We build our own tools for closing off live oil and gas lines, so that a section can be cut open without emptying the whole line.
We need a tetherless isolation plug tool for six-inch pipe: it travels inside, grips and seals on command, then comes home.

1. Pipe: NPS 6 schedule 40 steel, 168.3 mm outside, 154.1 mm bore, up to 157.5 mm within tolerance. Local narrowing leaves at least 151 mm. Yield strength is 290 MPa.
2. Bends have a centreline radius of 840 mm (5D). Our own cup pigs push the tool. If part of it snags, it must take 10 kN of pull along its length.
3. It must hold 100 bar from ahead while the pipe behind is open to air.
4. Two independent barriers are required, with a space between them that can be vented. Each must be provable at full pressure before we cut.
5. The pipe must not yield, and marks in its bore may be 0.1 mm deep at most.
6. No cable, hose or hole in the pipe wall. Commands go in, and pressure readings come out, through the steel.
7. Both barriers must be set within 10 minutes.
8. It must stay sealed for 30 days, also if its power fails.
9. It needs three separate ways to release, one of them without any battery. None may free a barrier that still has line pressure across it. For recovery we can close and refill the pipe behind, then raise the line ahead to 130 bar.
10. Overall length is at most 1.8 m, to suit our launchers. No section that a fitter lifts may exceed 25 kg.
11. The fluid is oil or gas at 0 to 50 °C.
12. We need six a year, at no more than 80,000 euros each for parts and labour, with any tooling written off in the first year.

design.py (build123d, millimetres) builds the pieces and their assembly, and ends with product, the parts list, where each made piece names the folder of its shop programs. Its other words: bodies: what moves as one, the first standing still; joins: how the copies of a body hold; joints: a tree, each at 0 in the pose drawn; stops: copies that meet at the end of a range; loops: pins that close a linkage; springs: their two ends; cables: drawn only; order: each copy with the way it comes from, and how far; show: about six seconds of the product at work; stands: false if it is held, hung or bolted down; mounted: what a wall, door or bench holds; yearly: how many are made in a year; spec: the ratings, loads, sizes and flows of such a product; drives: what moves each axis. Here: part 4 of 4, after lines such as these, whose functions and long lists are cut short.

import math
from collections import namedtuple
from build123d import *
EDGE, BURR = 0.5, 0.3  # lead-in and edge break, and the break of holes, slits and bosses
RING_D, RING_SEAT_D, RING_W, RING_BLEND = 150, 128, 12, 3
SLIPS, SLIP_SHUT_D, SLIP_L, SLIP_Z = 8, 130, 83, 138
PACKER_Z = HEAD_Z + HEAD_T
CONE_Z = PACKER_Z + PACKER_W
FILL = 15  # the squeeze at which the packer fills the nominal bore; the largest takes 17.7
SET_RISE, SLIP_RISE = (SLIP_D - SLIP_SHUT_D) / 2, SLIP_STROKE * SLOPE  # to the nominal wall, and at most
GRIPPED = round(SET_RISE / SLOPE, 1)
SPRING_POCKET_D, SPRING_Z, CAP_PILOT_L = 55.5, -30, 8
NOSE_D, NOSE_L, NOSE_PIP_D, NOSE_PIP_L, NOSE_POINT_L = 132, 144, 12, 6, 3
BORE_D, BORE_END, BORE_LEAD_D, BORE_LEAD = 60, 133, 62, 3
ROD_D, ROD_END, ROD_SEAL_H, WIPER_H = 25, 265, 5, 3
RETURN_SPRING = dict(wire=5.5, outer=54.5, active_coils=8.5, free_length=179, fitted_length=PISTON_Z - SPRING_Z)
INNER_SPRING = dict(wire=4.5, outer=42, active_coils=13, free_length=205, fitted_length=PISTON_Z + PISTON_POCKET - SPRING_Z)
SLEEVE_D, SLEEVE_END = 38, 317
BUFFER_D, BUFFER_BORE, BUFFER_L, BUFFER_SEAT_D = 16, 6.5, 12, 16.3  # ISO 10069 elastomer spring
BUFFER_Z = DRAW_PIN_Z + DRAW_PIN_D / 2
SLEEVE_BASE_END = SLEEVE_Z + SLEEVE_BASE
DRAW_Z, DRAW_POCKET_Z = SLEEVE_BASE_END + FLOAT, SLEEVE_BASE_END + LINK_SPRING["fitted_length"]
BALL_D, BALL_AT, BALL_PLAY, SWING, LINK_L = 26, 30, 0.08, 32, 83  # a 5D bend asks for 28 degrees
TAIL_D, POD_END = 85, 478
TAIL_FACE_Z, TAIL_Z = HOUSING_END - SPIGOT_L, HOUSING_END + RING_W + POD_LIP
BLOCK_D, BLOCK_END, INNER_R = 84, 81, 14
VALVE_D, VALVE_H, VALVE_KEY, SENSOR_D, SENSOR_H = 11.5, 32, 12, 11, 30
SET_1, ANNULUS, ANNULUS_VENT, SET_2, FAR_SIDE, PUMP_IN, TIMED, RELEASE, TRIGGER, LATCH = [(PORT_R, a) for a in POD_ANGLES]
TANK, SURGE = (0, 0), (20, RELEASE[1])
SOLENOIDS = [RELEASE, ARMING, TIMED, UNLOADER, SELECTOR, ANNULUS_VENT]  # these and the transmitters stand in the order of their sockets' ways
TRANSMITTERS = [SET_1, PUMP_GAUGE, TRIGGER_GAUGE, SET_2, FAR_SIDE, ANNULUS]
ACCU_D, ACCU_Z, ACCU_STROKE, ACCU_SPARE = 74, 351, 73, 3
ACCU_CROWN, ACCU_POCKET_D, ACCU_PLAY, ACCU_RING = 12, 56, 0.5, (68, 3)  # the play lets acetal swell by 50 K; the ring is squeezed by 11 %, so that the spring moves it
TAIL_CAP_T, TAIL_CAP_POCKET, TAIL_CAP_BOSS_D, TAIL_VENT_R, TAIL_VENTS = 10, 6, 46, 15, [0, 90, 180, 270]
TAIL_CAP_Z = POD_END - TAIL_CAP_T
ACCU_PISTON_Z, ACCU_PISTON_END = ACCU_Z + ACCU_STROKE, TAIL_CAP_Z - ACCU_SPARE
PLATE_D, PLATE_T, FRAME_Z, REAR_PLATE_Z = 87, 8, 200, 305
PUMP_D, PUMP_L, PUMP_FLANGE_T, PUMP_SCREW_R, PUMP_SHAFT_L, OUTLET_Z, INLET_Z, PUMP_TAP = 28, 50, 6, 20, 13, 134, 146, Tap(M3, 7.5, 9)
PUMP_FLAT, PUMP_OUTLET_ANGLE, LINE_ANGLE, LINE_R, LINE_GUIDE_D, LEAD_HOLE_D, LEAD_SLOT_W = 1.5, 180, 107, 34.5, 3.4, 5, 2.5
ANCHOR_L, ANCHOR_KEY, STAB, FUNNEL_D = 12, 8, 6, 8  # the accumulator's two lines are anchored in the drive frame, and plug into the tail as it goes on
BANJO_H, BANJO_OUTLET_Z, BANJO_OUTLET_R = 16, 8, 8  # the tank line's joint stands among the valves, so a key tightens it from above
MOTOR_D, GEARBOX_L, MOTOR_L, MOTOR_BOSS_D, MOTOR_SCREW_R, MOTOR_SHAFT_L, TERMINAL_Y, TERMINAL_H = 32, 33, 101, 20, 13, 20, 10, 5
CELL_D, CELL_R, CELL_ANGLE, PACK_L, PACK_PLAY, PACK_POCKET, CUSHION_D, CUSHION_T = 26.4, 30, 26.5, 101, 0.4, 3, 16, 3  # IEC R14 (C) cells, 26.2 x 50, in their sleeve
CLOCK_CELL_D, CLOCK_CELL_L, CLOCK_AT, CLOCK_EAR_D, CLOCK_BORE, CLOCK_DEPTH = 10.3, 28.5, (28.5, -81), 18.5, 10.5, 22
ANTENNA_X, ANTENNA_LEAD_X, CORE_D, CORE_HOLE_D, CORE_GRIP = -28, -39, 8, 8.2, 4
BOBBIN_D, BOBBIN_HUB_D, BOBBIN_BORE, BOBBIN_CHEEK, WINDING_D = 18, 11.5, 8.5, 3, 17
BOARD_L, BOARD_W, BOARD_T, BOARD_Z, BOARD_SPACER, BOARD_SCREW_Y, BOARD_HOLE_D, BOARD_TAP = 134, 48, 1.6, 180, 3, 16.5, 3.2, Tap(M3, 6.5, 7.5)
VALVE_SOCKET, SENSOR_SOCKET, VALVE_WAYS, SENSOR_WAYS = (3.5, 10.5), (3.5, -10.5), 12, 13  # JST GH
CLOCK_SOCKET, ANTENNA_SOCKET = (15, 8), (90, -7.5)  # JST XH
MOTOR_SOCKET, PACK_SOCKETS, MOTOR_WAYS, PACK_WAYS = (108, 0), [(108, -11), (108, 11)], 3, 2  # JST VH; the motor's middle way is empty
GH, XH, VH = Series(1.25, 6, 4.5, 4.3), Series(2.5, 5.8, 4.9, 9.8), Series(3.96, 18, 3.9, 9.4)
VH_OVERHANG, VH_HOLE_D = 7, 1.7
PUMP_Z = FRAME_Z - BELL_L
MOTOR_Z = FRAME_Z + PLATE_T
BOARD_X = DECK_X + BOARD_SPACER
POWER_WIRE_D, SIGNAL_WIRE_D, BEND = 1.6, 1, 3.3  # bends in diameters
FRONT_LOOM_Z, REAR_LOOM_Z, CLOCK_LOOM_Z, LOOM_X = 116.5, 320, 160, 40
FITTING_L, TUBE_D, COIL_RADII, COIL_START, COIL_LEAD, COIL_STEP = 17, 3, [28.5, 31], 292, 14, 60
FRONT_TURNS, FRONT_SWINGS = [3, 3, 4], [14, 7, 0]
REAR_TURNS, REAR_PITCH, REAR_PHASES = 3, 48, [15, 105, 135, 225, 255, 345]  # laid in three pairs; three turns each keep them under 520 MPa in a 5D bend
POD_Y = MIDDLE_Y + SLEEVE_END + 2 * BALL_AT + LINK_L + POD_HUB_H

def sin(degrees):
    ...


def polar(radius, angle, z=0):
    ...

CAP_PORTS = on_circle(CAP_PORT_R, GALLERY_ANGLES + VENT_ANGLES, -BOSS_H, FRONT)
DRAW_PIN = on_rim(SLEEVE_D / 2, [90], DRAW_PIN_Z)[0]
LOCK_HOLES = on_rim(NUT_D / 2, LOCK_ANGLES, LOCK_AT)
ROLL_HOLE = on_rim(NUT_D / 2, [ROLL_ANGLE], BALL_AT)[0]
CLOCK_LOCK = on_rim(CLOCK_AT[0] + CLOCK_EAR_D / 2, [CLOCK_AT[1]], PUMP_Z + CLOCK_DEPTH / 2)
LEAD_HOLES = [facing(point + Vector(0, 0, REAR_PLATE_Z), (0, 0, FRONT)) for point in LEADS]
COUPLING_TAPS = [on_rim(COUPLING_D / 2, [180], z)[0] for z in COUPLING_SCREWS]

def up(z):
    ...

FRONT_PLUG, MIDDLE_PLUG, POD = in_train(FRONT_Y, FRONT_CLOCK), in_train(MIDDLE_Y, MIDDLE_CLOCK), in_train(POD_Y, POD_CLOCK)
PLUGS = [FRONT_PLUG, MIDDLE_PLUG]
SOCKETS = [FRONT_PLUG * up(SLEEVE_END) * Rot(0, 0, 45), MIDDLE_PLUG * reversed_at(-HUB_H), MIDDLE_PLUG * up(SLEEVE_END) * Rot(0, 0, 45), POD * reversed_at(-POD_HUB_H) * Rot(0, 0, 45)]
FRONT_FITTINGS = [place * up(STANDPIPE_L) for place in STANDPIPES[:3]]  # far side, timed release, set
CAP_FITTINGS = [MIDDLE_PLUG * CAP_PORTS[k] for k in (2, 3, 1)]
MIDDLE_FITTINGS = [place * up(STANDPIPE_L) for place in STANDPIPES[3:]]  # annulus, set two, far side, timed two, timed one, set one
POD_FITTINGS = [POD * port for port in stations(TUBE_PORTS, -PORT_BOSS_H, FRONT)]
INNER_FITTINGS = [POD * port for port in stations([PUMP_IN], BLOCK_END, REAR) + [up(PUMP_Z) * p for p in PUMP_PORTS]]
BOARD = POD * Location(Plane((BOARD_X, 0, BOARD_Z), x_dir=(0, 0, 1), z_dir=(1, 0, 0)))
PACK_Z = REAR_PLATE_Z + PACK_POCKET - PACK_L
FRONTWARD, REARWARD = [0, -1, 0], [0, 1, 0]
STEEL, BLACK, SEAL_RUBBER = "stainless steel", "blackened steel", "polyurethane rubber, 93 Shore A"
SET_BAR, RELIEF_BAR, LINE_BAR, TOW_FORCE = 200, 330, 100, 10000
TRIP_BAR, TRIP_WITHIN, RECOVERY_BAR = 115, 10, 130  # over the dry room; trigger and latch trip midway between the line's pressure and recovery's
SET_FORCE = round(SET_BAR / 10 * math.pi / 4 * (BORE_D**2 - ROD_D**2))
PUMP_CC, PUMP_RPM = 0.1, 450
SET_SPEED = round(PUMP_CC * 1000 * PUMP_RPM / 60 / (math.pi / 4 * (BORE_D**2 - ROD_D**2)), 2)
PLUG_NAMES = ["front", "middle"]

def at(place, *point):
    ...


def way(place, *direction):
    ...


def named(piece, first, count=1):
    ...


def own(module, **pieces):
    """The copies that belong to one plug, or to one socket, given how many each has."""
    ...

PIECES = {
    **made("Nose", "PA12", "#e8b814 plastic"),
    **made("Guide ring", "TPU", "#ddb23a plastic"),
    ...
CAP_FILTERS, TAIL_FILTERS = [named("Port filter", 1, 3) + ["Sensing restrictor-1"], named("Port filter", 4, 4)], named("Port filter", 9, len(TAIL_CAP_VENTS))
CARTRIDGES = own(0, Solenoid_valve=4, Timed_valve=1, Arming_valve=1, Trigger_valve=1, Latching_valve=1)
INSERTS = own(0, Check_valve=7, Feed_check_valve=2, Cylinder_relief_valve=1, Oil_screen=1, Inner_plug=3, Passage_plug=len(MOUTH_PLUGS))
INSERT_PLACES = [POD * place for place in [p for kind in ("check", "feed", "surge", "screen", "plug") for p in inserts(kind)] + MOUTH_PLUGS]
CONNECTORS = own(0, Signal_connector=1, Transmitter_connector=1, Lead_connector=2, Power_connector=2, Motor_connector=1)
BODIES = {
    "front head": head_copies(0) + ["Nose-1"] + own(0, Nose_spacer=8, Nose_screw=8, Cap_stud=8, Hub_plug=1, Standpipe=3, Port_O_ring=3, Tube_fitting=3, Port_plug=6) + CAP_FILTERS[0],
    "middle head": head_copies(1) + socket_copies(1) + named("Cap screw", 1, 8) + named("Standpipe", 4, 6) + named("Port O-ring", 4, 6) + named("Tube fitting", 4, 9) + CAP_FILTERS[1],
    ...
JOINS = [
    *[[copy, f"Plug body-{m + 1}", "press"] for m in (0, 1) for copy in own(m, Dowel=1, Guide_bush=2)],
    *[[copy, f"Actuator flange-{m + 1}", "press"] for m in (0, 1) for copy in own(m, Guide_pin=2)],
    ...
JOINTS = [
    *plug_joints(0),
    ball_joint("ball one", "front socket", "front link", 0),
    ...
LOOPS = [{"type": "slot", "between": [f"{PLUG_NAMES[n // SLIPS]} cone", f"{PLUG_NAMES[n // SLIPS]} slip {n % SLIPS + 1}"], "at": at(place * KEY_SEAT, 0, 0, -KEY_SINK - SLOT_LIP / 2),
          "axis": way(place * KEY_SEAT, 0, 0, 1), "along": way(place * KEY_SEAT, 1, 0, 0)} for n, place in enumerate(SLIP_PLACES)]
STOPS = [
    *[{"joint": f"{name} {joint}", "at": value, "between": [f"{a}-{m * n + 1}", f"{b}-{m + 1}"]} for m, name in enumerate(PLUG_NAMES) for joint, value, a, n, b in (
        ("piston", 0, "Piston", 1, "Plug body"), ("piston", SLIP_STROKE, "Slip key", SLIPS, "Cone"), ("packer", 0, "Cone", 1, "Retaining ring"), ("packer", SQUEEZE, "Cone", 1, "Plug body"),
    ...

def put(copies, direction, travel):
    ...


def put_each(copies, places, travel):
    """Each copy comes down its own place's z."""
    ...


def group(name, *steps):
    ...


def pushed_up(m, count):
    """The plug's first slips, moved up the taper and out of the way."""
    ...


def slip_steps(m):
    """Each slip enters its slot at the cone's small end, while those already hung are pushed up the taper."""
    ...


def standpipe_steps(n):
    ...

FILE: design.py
def plug_steps(m):
    n, name = m + 1, PLUG_NAMES[m]
    return [
        {"put": [f"Plug body-{n}"]},
        put(own(m, Guide_bush=2), REARWARD, 15),
        put(f"Dowel-{n}", FRONTWARD, 15),
        group(f"{name} gland", {"put": [f"Gland-{n}"]}, put(f"Back-up ring-{n}", FRONTWARD, 10), put(f"Gland O-ring-{n}", FRONTWARD, 10), put(f"Rod seal-{n}", FRONTWARD, 20),
              put(own(m, Rod_wiper=1, Gland_screen=1), REARWARD, 10)),
        put(f"@{name} gland", REARWARD, 30),
        group(f"{name} piston", {"put": [f"Piston-{n}"]}, put(f"Piston seal-{n}", REARWARD, 150), put(f"Wear ring-{n}", FRONTWARD, 20), put(f"Piston scraper-{n}", FRONTWARD, 10)),
        put(f"@{name} piston", FRONTWARD, 260),
        put(f"Return spring-{n}", FRONTWARD, 110),
        put(f"Inner spring-{n}", FRONTWARD, 160),
        group(f"{name} cap", {"put": [f"End cap-{n}"]}, put(own(m, Gallery_O_ring=4), REARWARD, 12), put(f"Guide ring-{n}", REARWARD, 25)),
        put(f"@{name} cap", FRONTWARD, 60),
        put(named("Cap screw" if m else "Cap stud", 1, 8), FRONTWARD, 25),  # the cap is closed with the springs caged on a draw stud, which then comes out
        group(f"{name} packer", {"put": [f"Packer-{n}"]}, put(f"Garter spring-{2 * m + 1}", FRONTWARD, 10), put(f"Garter spring-{2 * m + 2}", REARWARD, 10)),
        put(f"@{name} packer", REARWARD, 250),
        group(f"{name} grip", {"put": [f"Cone-{n}"]}, *slip_steps(m)),
        put(f"@{name} grip", REARWARD, 200),
        put(f"Retaining ring-{n}", REARWARD, 130) | {"aside": pushed_up(m, SLIPS)},
        *([] if m else [put(named("Port plug", 1, 3), REARWARD, 120)]),
        *[step for pipe in (range(4, 10) if m else range(1, 4)) for step in standpipe_steps(pipe)],
        group(f"{name} flange", {"put": [f"Actuator flange-{n}"]}, put(own(m, Guide_pin=2), FRONTWARD, 20)),
        put(f"@{name} flange", REARWARD, 130),
        group(f"{name} rod nut", {"put": [f"Rod sleeve-{n}"]}, put(f"Link buffer-{n}", FRONTWARD, 50)),
        put(f"@{name} rod nut", REARWARD, 30),
        put(own(m, Slip_stud=SLIPS), REARWARD, 40),
        put(own(m, Guide_pad=SLIPS), REARWARD, 30),
        put(own(m, Pad_spacer=SLIPS), REARWARD, 15),
        put(f"Pad clamp-{n}", REARWARD, 85),
        put(own(m, Pad_screw=SLIPS), REARWARD, 30),
        put(f"Link spring-{n}", REARWARD, 45),
        put(f"Draw tube-{n}", REARWARD, 40),
        *put_each([f"Draw pin-{n}"], [PLUGS[m] * DRAW_PIN], 45),
        put(f"Ball seat-{2 * m + 1}", REARWARD, 25),
        put(CAP_FILTERS[m] + named("Tube fitting" if m else "Port plug", 4, 3), FRONTWARD, 12),
        *([put("Ball seat-2", FRONTWARD, 25)] if m else [
            put("Hub plug-1", FRONTWARD, 20), put("Nose-1", FRONTWARD, 65), put(named("Nose spacer", 1, 8), FRONTWARD, 120), put(named("Nose screw", 1, 8), FRONTWARD, 120)]),
    ]


def link_steps(m, module):
    """Nuts go on the studs before the stem joins them; the second nut is screwed onto the next module, which is then turned into clock and locked by the stem nut."""
    a, b, name = 2 * m + 1, 2 * m + 2, f"link {m + 1}"
    return [
        group(f"{name} rear half", {"put": [f"Ball stud-{b}"]}, put(f"Socket nut-{b}", FRONTWARD, 70), put(f"Stem nut-{m + 1}", FRONTWARD, 25)),
        group(name, {"put": [f"Ball stud-{a}"]}, put(f"Socket nut-{a}", REARWARD, 70), put(f"Link stem-{m + 1}", REARWARD, 25), put(f"@{name} rear half", REARWARD, 25)),
        put(f"@{name}", REARWARD, 30),
        put(f"@{module}", REARWARD, 30),
        *[step for s in (a - 1, b - 1) for step in put_each(own(s, Lock_screw=4, Roll_screw=1), [SOCKETS[s] * hole for hole in (*LOCK_HOLES, ROLL_HOLE)], 12)],
    ]


def valve_steps(n, valve):
    """The rings go over the nose, the largest first."""
    rings = [f"Valve O-ring-{n}", *["Latch O-ring-1"] * (valve == "Latching valve-1"), f"Stem O-ring-{n}"]
    return [group(f"valve {n}", {"put": [valve]}, *[put(ring, FRONTWARD, 40) for ring in rings]), put(f"@valve {n}", REARWARD, 70)]


POD_STEPS = [
    {"put": ["Manifold-1"]},
    put("Relief valve-1", REARWARD, 30),
    *put_each(INSERTS, INSERT_PLACES, 45),
    put("Tube fitting-19", REARWARD, 12),
    *[step for n, valve in enumerate(CARTRIDGES, 1) for step in valve_steps(n, valve)],
    put(own(0, Pressure_transmitter=6), REARWARD, 45),
    put("Banjo-1", REARWARD, 45),
    put(named("Tube fitting", 13, 6) + ["Port plug-7", "Port filter-8", "Pod relief valve-1", "Test point-1"], FRONTWARD, 15),
    put("Ball seat-4", FRONTWARD, 25),
    put("Guide ring-3", REARWARD, 110),
    put(named("Pod O-ring", 1, 2), REARWARD, 100),
    put(named("Front post", 1, 4), REARWARD, 15),
    group("motor", {"put": ["Gear motor-1", "Gear motor shaft-1"]}, put("Coupling-1", FRONTWARD, 15), *put_each(["Grub screw-2"], [POD * COUPLING_TAPS[1]], 10)),
    group("pump", {"put": ["Pump-1", "Pump shaft-1"]}, *put_each(named("Tube fitting", 20, 2), INNER_FITTINGS[1:], 12)),
    group("power unit", {"put": ["Drive frame-1"]}, put(own(0, Tube_anchor=2), FRONTWARD, 40), put("@motor", REARWARD, 35), put(named("Drive screw", 1, 4), FRONTWARD, 45), put("@pump", FRONTWARD, 20),
          put(named("Drive screw", 5, 4), FRONTWARD, 15), *put_each(["Grub screw-1"], [POD * COUPLING_TAPS[0]], 25), put("Clock battery-1", FRONTWARD, 25),
          *put_each(["Clock screw-1"], [POD * CLOCK_LOCK[0]], 8)),
    put("@power unit", REARWARD, 85),
    put(named("Rear post", 1, 4), REARWARD, 20),
    put(named("Cell cushion", 1, 4), REARWARD, 110),
    put(named("Battery pack", 1, 2), REARWARD, 110),
    group("antenna", {"put": ["Antenna bobbin-1"]}, {"put": ["Antenna winding-1"], "in_place": "wound"}, put("Antenna core-1", REARWARD, 105)),
    put("@antenna", REARWARD, 110),
    put("Rear plate-1", REARWARD, 15),
    put(own(0, Lead_grommet=2, Antenna_grommet=1), REARWARD, 12),
    put(named("Plate screw", 1, 4), REARWARD, 20),
    put(named("Board spacer", 1, 4), way(BOARD, 0, 0, 1), 20),
    group("board", {"put": ["Controller board-1"]}, put(CONNECTORS, way(BOARD, 0, 0, 1), 10)),
    put("@board", way(BOARD, 0, 0, 1), 25),
    put(named("Board screw", 1, 4), way(BOARD, 0, 0, 1), 15),
    group("housing", {"put": ["Pod housing-1"]}, put("Dowel-3", FRONTWARD, 15), put("Tail dowel-1", REARWARD, 15)),
    put("@housing", REARWARD, 310),
    put(named("Pod screw", 1, 10), FRONTWARD, 30),
    group("accumulator piston", {"put": ["Accumulator piston-1"]}, put("Accumulator O-ring-1", FRONTWARD, 10), put("Accumulator wiper-1", REARWARD, 10)),
    group("tail", {"put": ["Tail-1"]}, put("@accumulator piston", REARWARD, 65), put("Accumulator spring-1", REARWARD, 60), put("Tail cap-1", REARWARD, 15),
          put(TAIL_FILTERS, REARWARD, 12), put(own(0, Stab_socket=2), FRONTWARD, 25), put("Guide ring-4", FRONTWARD, 40), put(named("Pod O-ring", 3, 2), FRONTWARD, 25)),
    put("@tail", REARWARD, 30),
    put(named("Pod screw", 11, 10), REARWARD, 30),
]

ORDER = [*plug_steps(0), group("middle plug", *plug_steps(1)), *link_steps(0, "middle plug"), group("pod", *POD_STEPS), *link_steps(1, "pod")]


def coil(m, start, end, turns, swing=0, phase=None):
    """A tube from a standpipe of plug m, round the link to a fitting on the next module; phase is the angle at which a rear line's helix passes COIL_START."""
    name, plug, coil_r = PLUG_NAMES[m], PLUGS[m], COIL_RADII[m]
    carriers = [f"{name} head", ("front link", "rear link")[m], ("middle head", "pod")[m]]
    a, b = [(plug.inverse() * place * up(FITTING_L)).position for place in (start, end)]
    (r0, angle0), (r1, angle1) = [(math.hypot(p.X, p.Y), math.degrees(math.atan2(p.Y, p.X)) % 360) for p in (a, b)]
    sweep = angle1 + 360 * turns - angle0
    steps = round(sweep / COIL_STEP)
    z0, z1 = (COIL_START, b.Z - COIL_LEAD) if phase is None else [COIL_START + REAR_PITCH * (angle - phase) / 360 for angle in (angle0, angle0 + sweep)]

    def point(turned_by):
        near, far = min(turned_by / 150, 1), min((sweep - turned_by) / 90, 1)
        radius = coil_r + (r0 - coil_r) * (1 - near) + swing * sin(180 * near) ** 2 + (r1 - coil_r) * (1 - far)
        return polar(radius, angle0 + turned_by, z0 + (z1 - z0) * turned_by / sweep)

    through = [[carriers[0], at(plug, a.X, a.Y, z), REARWARD] for z in (a.Z, COIL_START - COIL_LEAD)]
    for k in range(1, steps):
        here, ahead = point(k * sweep / steps), point(k * sweep / steps + 1)
        through.append([carriers[sum(here.Z > SLEEVE_END + BALL_AT + z for z in (0, LINK_L))], at(plug, *here), way(plug, *(ahead - here))])
    return {"d": TUBE_D, "finish": STEEL, "through": through + [[carriers[2], at(plug, *b), REARWARD]]}


POLES = [("red", 1), ("black", -1)]


def run(d, finish, *corners):
    """A tube or wire in the pod, bent at each corner."""
    points = [Vector(corner) for corner in corners]
    ways = [(b - a).normalized() for a, b in zip(points, points[1:])]
    stops = [(points[0], ways[0])]
    for corner, before, after in zip(points[1:], ways, ways[1:]):
        back = BEND * d * math.tan(math.radians(before.get_angle(after) / 2))
        stops += [(corner - before * back, before), (corner + after * back, after)]
    return {"d": d, "finish": finish, "through": [["pod", at(POD, *point), way(POD, *direction)] for point, direction in stops + [(points[-1], ways[-1])]]}


def pair(d, pitch, *corners):
    """A red and a black wire side by side, which part to the plug's pitch at their end."""
    apart = [d] * (len(corners) - 2) + [pitch] * 2
    return [run(d, f"{colour} plastic", *[Vector(corner) + Vector(0, side * gap / 2) for corner, gap in zip(corners, apart)]) for colour, side in POLES]


def at_z(point, z):
    return Vector(point.X, point.Y, z)


def into_top(socket, z):
    """The corners from the loom at z, over the board and down into a top-entry plug."""
    x, y = socket
    return [(LOOM_X, -y, z), (LOOM_X, -y, BOARD_Z + x), (BOARD_X + BOARD_T + XH.height, -y, BOARD_Z + x)]


def into_rear(socket):
    """The corners from the rear loom into a side-entry plug."""
    x, y = socket
    return [Vector(BOARD_X + BOARD_T + VH.height / 2, -y, z) for z in (REAR_LOOM_Z, BOARD_Z + x + VH_OVERHANG + VH.length / 2)]


def device_leads(devices, height, socket, ways):
    """A pair from each valve or transmitter to its two ways of the socket."""
    leads = []
    for k, device in enumerate(devices):
        top = polar(*device, BLOCK_END + height)
        plug = Vector(BOARD_X + BOARD_T + GH.height / 2, (2 * k + 1 - ways / 2) * GH.pitch - socket[1], BOARD_Z + socket[0] - GH.length / 2)
        level = FRONT_LOOM_Z + k * 1.25 * SIGNAL_WIRE_D
        leads += pair(SIGNAL_WIRE_D, GH.pitch, top, at_z(top, level), at_z(plug, level + max(0, 12 - at_z(plug - top, 0).length)), plug)
    return leads


PUMP_MOUTH_R = PUMP_D / 2 - PUMP_FLAT + FITTING_L
PUMP_TURN_R = PUMP_MOUTH_R + BEND * TUBE_D + EDGE
MOUTH_Z_FRONT, MOUTH_Z_REAR, BANJO_Z = BLOCK_END + FITTING_L, TAIL_FACE_Z + STAB, BLOCK_END + BANJO_OUTLET_Z


def to_accumulator(angle):
    return [polar(LINE_R, angle, z) for z in (PUMP_Z, MOUTH_Z_REAR)]

# Rails: 12 V from two lithium packs, each with its own blocking diode, and a 5 A fuse on the board (3.4 A while a plug is set, 1.7 A a pack; 4.9 A with everything on);
#   5 V, 20 mA from the 12 V rail for controller and receiver, which sleep on 0.3 mA (over three years) until the antenna wakes them, so the pod needs no switch;
#   12 V from the clock's own battery into a reservoir of 2000 uF, with 5 V for the clock.
# Gear motor, 3 A: low-side MOSFET with flywheel diode; two 0.5 mm2 wires from a VH plug of three ways, where each pack has one of two.
# Solenoid valves, 0.25 A each: a MOSFET and a diode each for five, an H-bridge for the timed valve; six pairs from a GH plug of 12 ways.
#   The clock alone latches that valve open with a 30 ms pulse from the reservoir, which still gives 10.5 V after the 10 ms it needs; the controller shuts it with a reversed pulse.
# Pressure transmitters, 4 to 20 mA: a 51 ohm shunt each on the controller's ADC, which leaves them 9.8 V; six pairs from a GH plug of 13 ways.
# Antenna, 12 Hz: amplifier to the controller's comparator, and a MOSFET to send; one pair from an XH plug.
# There is no stop button in a pipe: a command, the clock or an overpressure in the line ahead each dumps the oil.
CABLES = [
    *[coil(0, *line) for line in zip(FRONT_FITTINGS, CAP_FITTINGS, FRONT_TURNS, FRONT_SWINGS)],
    *[coil(1, start, end, REAR_TURNS, phase=phase) for start, end, phase in zip(MIDDLE_FITTINGS, POD_FITTINGS, REAR_PHASES)],
    run(TUBE_D, STEEL, polar(PUMP_MOUTH_R, PUMP_OUTLET_ANGLE, OUTLET_Z), *[polar(PUMP_TURN_R, PUMP_OUTLET_ANGLE, z) for z in (OUTLET_Z, FRONT_LOOM_Z)],
        polar(*PUMP_IN, MOUTH_Z_FRONT + 2 * TUBE_D), polar(*PUMP_IN, MOUTH_Z_FRONT)),
    run(TUBE_D, STEEL, polar(PUMP_MOUTH_R, LINE_ANGLE, INLET_Z), *[polar(PUMP_TURN_R, LINE_ANGLE, z) for z in (INLET_Z, INLET_Z + 5 * TUBE_D)], *to_accumulator(LINE_ANGLE)),
    run(TUBE_D, STEEL, polar(BANJO_OUTLET_R, SURGE[1], BANJO_Z), *[polar(*SURGE, z) for z in (BANJO_Z, OUTLET_Z)], *to_accumulator(-LINE_ANGLE)),
    *device_leads(SOLENOIDS, VALVE_H, VALVE_SOCKET, VALVE_WAYS),
    *device_leads(TRANSMITTERS, SENSOR_H, SENSOR_SOCKET, SENSOR_WAYS),
    *[run(POWER_WIRE_D, f"{colour} plastic", *[(0, side * TERMINAL_Y, z) for z in (MOTOR_Z + MOTOR_L + TERMINAL_H, REAR_LOOM_Z)],
          *[corner + Vector(0, side * (MOTOR_WAYS - 1) * VH.pitch / 2) for corner in into_rear(MOTOR_SOCKET)]) for colour, side in POLES],
    *[wire for hole, socket in zip(LEAD_HOLES, PACK_SOCKETS)
      for wire in pair(POWER_WIRE_D, VH.pitch, at_z(hole.position, PACK_Z + PACK_L), at_z(hole.position, REAR_LOOM_Z), *into_rear(socket))],
    *pair(SIGNAL_WIRE_D, XH.pitch, (ANTENNA_X - WINDING_D / 2, 0, REAR_PLATE_Z - 4 * BOBBIN_CHEEK), (ANTENNA_LEAD_X, 0, REAR_PLATE_Z - 2 * BOBBIN_CHEEK),
          (ANTENNA_LEAD_X, 0, REAR_LOOM_Z + 3), *into_top(ANTENNA_SOCKET, REAR_LOOM_Z + 3)),
    *pair(SIGNAL_WIRE_D, XH.pitch, polar(*CLOCK_AT, PUMP_Z + CLOCK_DEPTH - CLOCK_CELL_L), polar(*CLOCK_AT, CLOCK_LOOM_Z), (BOARD_X + 4, 2.5 - BOARD_W / 2, CLOCK_LOOM_Z),
          *into_top(CLOCK_SOCKET, CLOCK_LOOM_Z)),
]


def balls(tilt=0, lean=0):
    """The train in a dog-leg of the pipe; the roll screws keep the modules in clock."""
    return {f"ball {ball}.{axis}": side * angle for ball, side in (("one", 1), ("two", 1), ("three", -1), ("four", -1))
            for axis, angle in (("tilt", tilt), ("lean", lean), ("turn", 0))}


def stroked(middle, front, pump_turns, seconds, shortened=0):
    """Each piston's travel goes first into its slips, then into its packer; the accumulator gives the oil."""
    move = balls() | {"pump": 360 * pump_turns, "front float": shortened, "middle float": 0, "accumulator": (middle + front) * (BORE_D**2 - ROD_D**2) / ACCU_D**2}
    for name, travel in (("middle", middle), ("front", front)):
        move |= {f"{name} piston": min(travel, GRIPPED), f"{name} packer": max(travel - GRIPPED, 0)}
    return {"move": move, "seconds": seconds}


SEALED = GRIPPED + FILL
SHOW = [  # a setting takes three minutes and 1,250 turns of the pump
    *[{"move": balls(*bend), "seconds": 0.6} for bend in ((20, 0), (0, 8), (0, 0))],  # pigged through a bend and over a rise
    stroked(GRIPPED, 0, 3, 0.8), stroked(SEALED, 0, 4, 0.4),  # with the same pressure all round, plug one grips and seals,
    stroked(SEALED, GRIPPED, 7, 0.8), stroked(SEALED, SEALED, 8, 0.4),  # and plug two follows with the same force
    stroked(SEALED, SEALED, 8, 0.4, shortened=-2),  # the pod's side is bled, and plug one is proved at full line pressure
    stroked(SEALED, SEALED, 8, 0.4, shortened=2),  # the annulus is vented, and plug two takes the load
    stroked(SEALED, SEALED, 8, 0.3),  # the line is refilled, and the annulus with it
    stroked(GRIPPED, GRIPPED, 8, 0.4), stroked(0, 0, 8, 0.7),  # the release valve dumps both, and the springs return them
]

product = {
    "name": "Six-inch tetherless pipeline isolation plug",
    "yearly": 6,
    "pieces": PIECES,
    "bodies": BODIES,
    "joins": JOINS,
    "joints": JOINTS,
    "loops": LOOPS,
    "stops": STOPS,
    "springs": [
        *[{"copy": f"{piece}-{m + 1}", "from": [f"{name} head", at(PLUGS[m], 0, 0, SPRING_Z)], "to": [f"{name} actuator", at(PLUGS[m], 0, 0, SPRING_Z + sizes["fitted_length"])]}
          for m, name in enumerate(PLUG_NAMES) for piece, sizes in (("Return spring", RETURN_SPRING), ("Inner spring", INNER_SPRING))],
        *[{"copy": f"Packer-{m + 1}", "from": [f"{name} head", at(PLUGS[m], 0, 0, PACKER_Z)], "to": [f"{name} cone", at(PLUGS[m], 0, 0, CONE_Z)]} for m, name in enumerate(PLUG_NAMES)],
        *[{"copy": f"Link spring-{m + 1}", "from": [f"{name} actuator", at(PLUGS[m], 0, 0, SLEEVE_BASE_END)], "to": [f"{name} socket", at(PLUGS[m], 0, 0, DRAW_POCKET_Z)]} for m, name in enumerate(PLUG_NAMES)],
        *[{"copy": f"Link buffer-{m + 1}", "from": [f"{name} socket", at(PLUGS[m], 0, 0, BUFFER_Z)], "to": [f"{name} actuator", at(PLUGS[m], 0, 0, BUFFER_Z + BUFFER_L)]}
          for m, name in enumerate(PLUG_NAMES)],  # the pin leaves it as the link shortens
        {"copy": "Accumulator spring-1", "from": ["pod", at(POD, 0, 0, TAIL_CAP_Z + TAIL_CAP_POCKET)], "to": ["accumulator piston", at(POD, 0, 0, ACCU_PISTON_Z + ACCU_CROWN)]},
    ],
    "drives": [  # each piston drives its plug's "piston" and "packer" slides one after the other; it is listed on the first
        *[{"joint": f"{name} piston", "by": [f"Plug body-{m + 1}", f"Piston-{m + 1}"], "rated": SET_FORCE, "peak": SET_FORCE, "speed": SET_SPEED} for m, name in enumerate(PLUG_NAMES)],
        {"joint": "pump", "by": ["Gear motor-1", "Gear motor shaft-1"], "rated": 0.5, "peak": 1, "speed": 6 * PUMP_RPM},
    ],
    "cables": CABLES,
    "order": ORDER,
    "show": SHOW,
    "stands": False,  # it rides in the pipe's bore on its guide rings and pads
    "mounted": named("Guide ring", 1, 4),  # the pipe carries them, but lets them slide
    "spec": {
        "grams": 60000,
        "size": [RING_D, POD_Y + POD_END + NOSE_L, RING_D],
        "volts": 12,
        "watts": 60,
        "work": [{"drive": f"{name} piston", "by": "fluid", "out": f"{name} slip 1", "travel": round(SLIP_RISE, 1), "newtons": SET_FORCE / SLIPS, "rated": SET_FORCE} for name in PLUG_NAMES],
        # The line's thrust, 186 kN, goes through head, packer, cone and slips into the pipe, which is no piece; on the pod its pressure acts from outside
        # The relief valve limits the oil over the line that surrounds plugs and tubes; the manifold holds it against the dry room
        "loads": [*[{"in": copy, "bar": RELIEF_BAR} for copy in own(0, Plug_body=2)], {"in": "Manifold-1", "bar": RELIEF_BAR + LINE_BAR}, {"in": "Pod housing-1", "bar": RECOVERY_BAR},
                  {"on": "Link stem-1", "newtons": TOW_FORCE, "way": REARWARD}],
        "flows": [
            *[{"of": "oil", "bar": RELIEF_BAR, "in": at(MIDDLE_FITTINGS[k], 0, 0, 2), "out": at(MIDDLE_PLUG * CAP_PORTS[k], 0, 0, 2), "bore": 2} for k in (1, 3)],
            *[{"of": "oil", "bar": RELIEF_BAR, "in": at(ends[-1], 0, 0, 2), "out": at(ends[-2], 0, 0, 2)} for ends in (FRONT_FITTINGS, MIDDLE_FITTINGS)],
        ],
    },
}
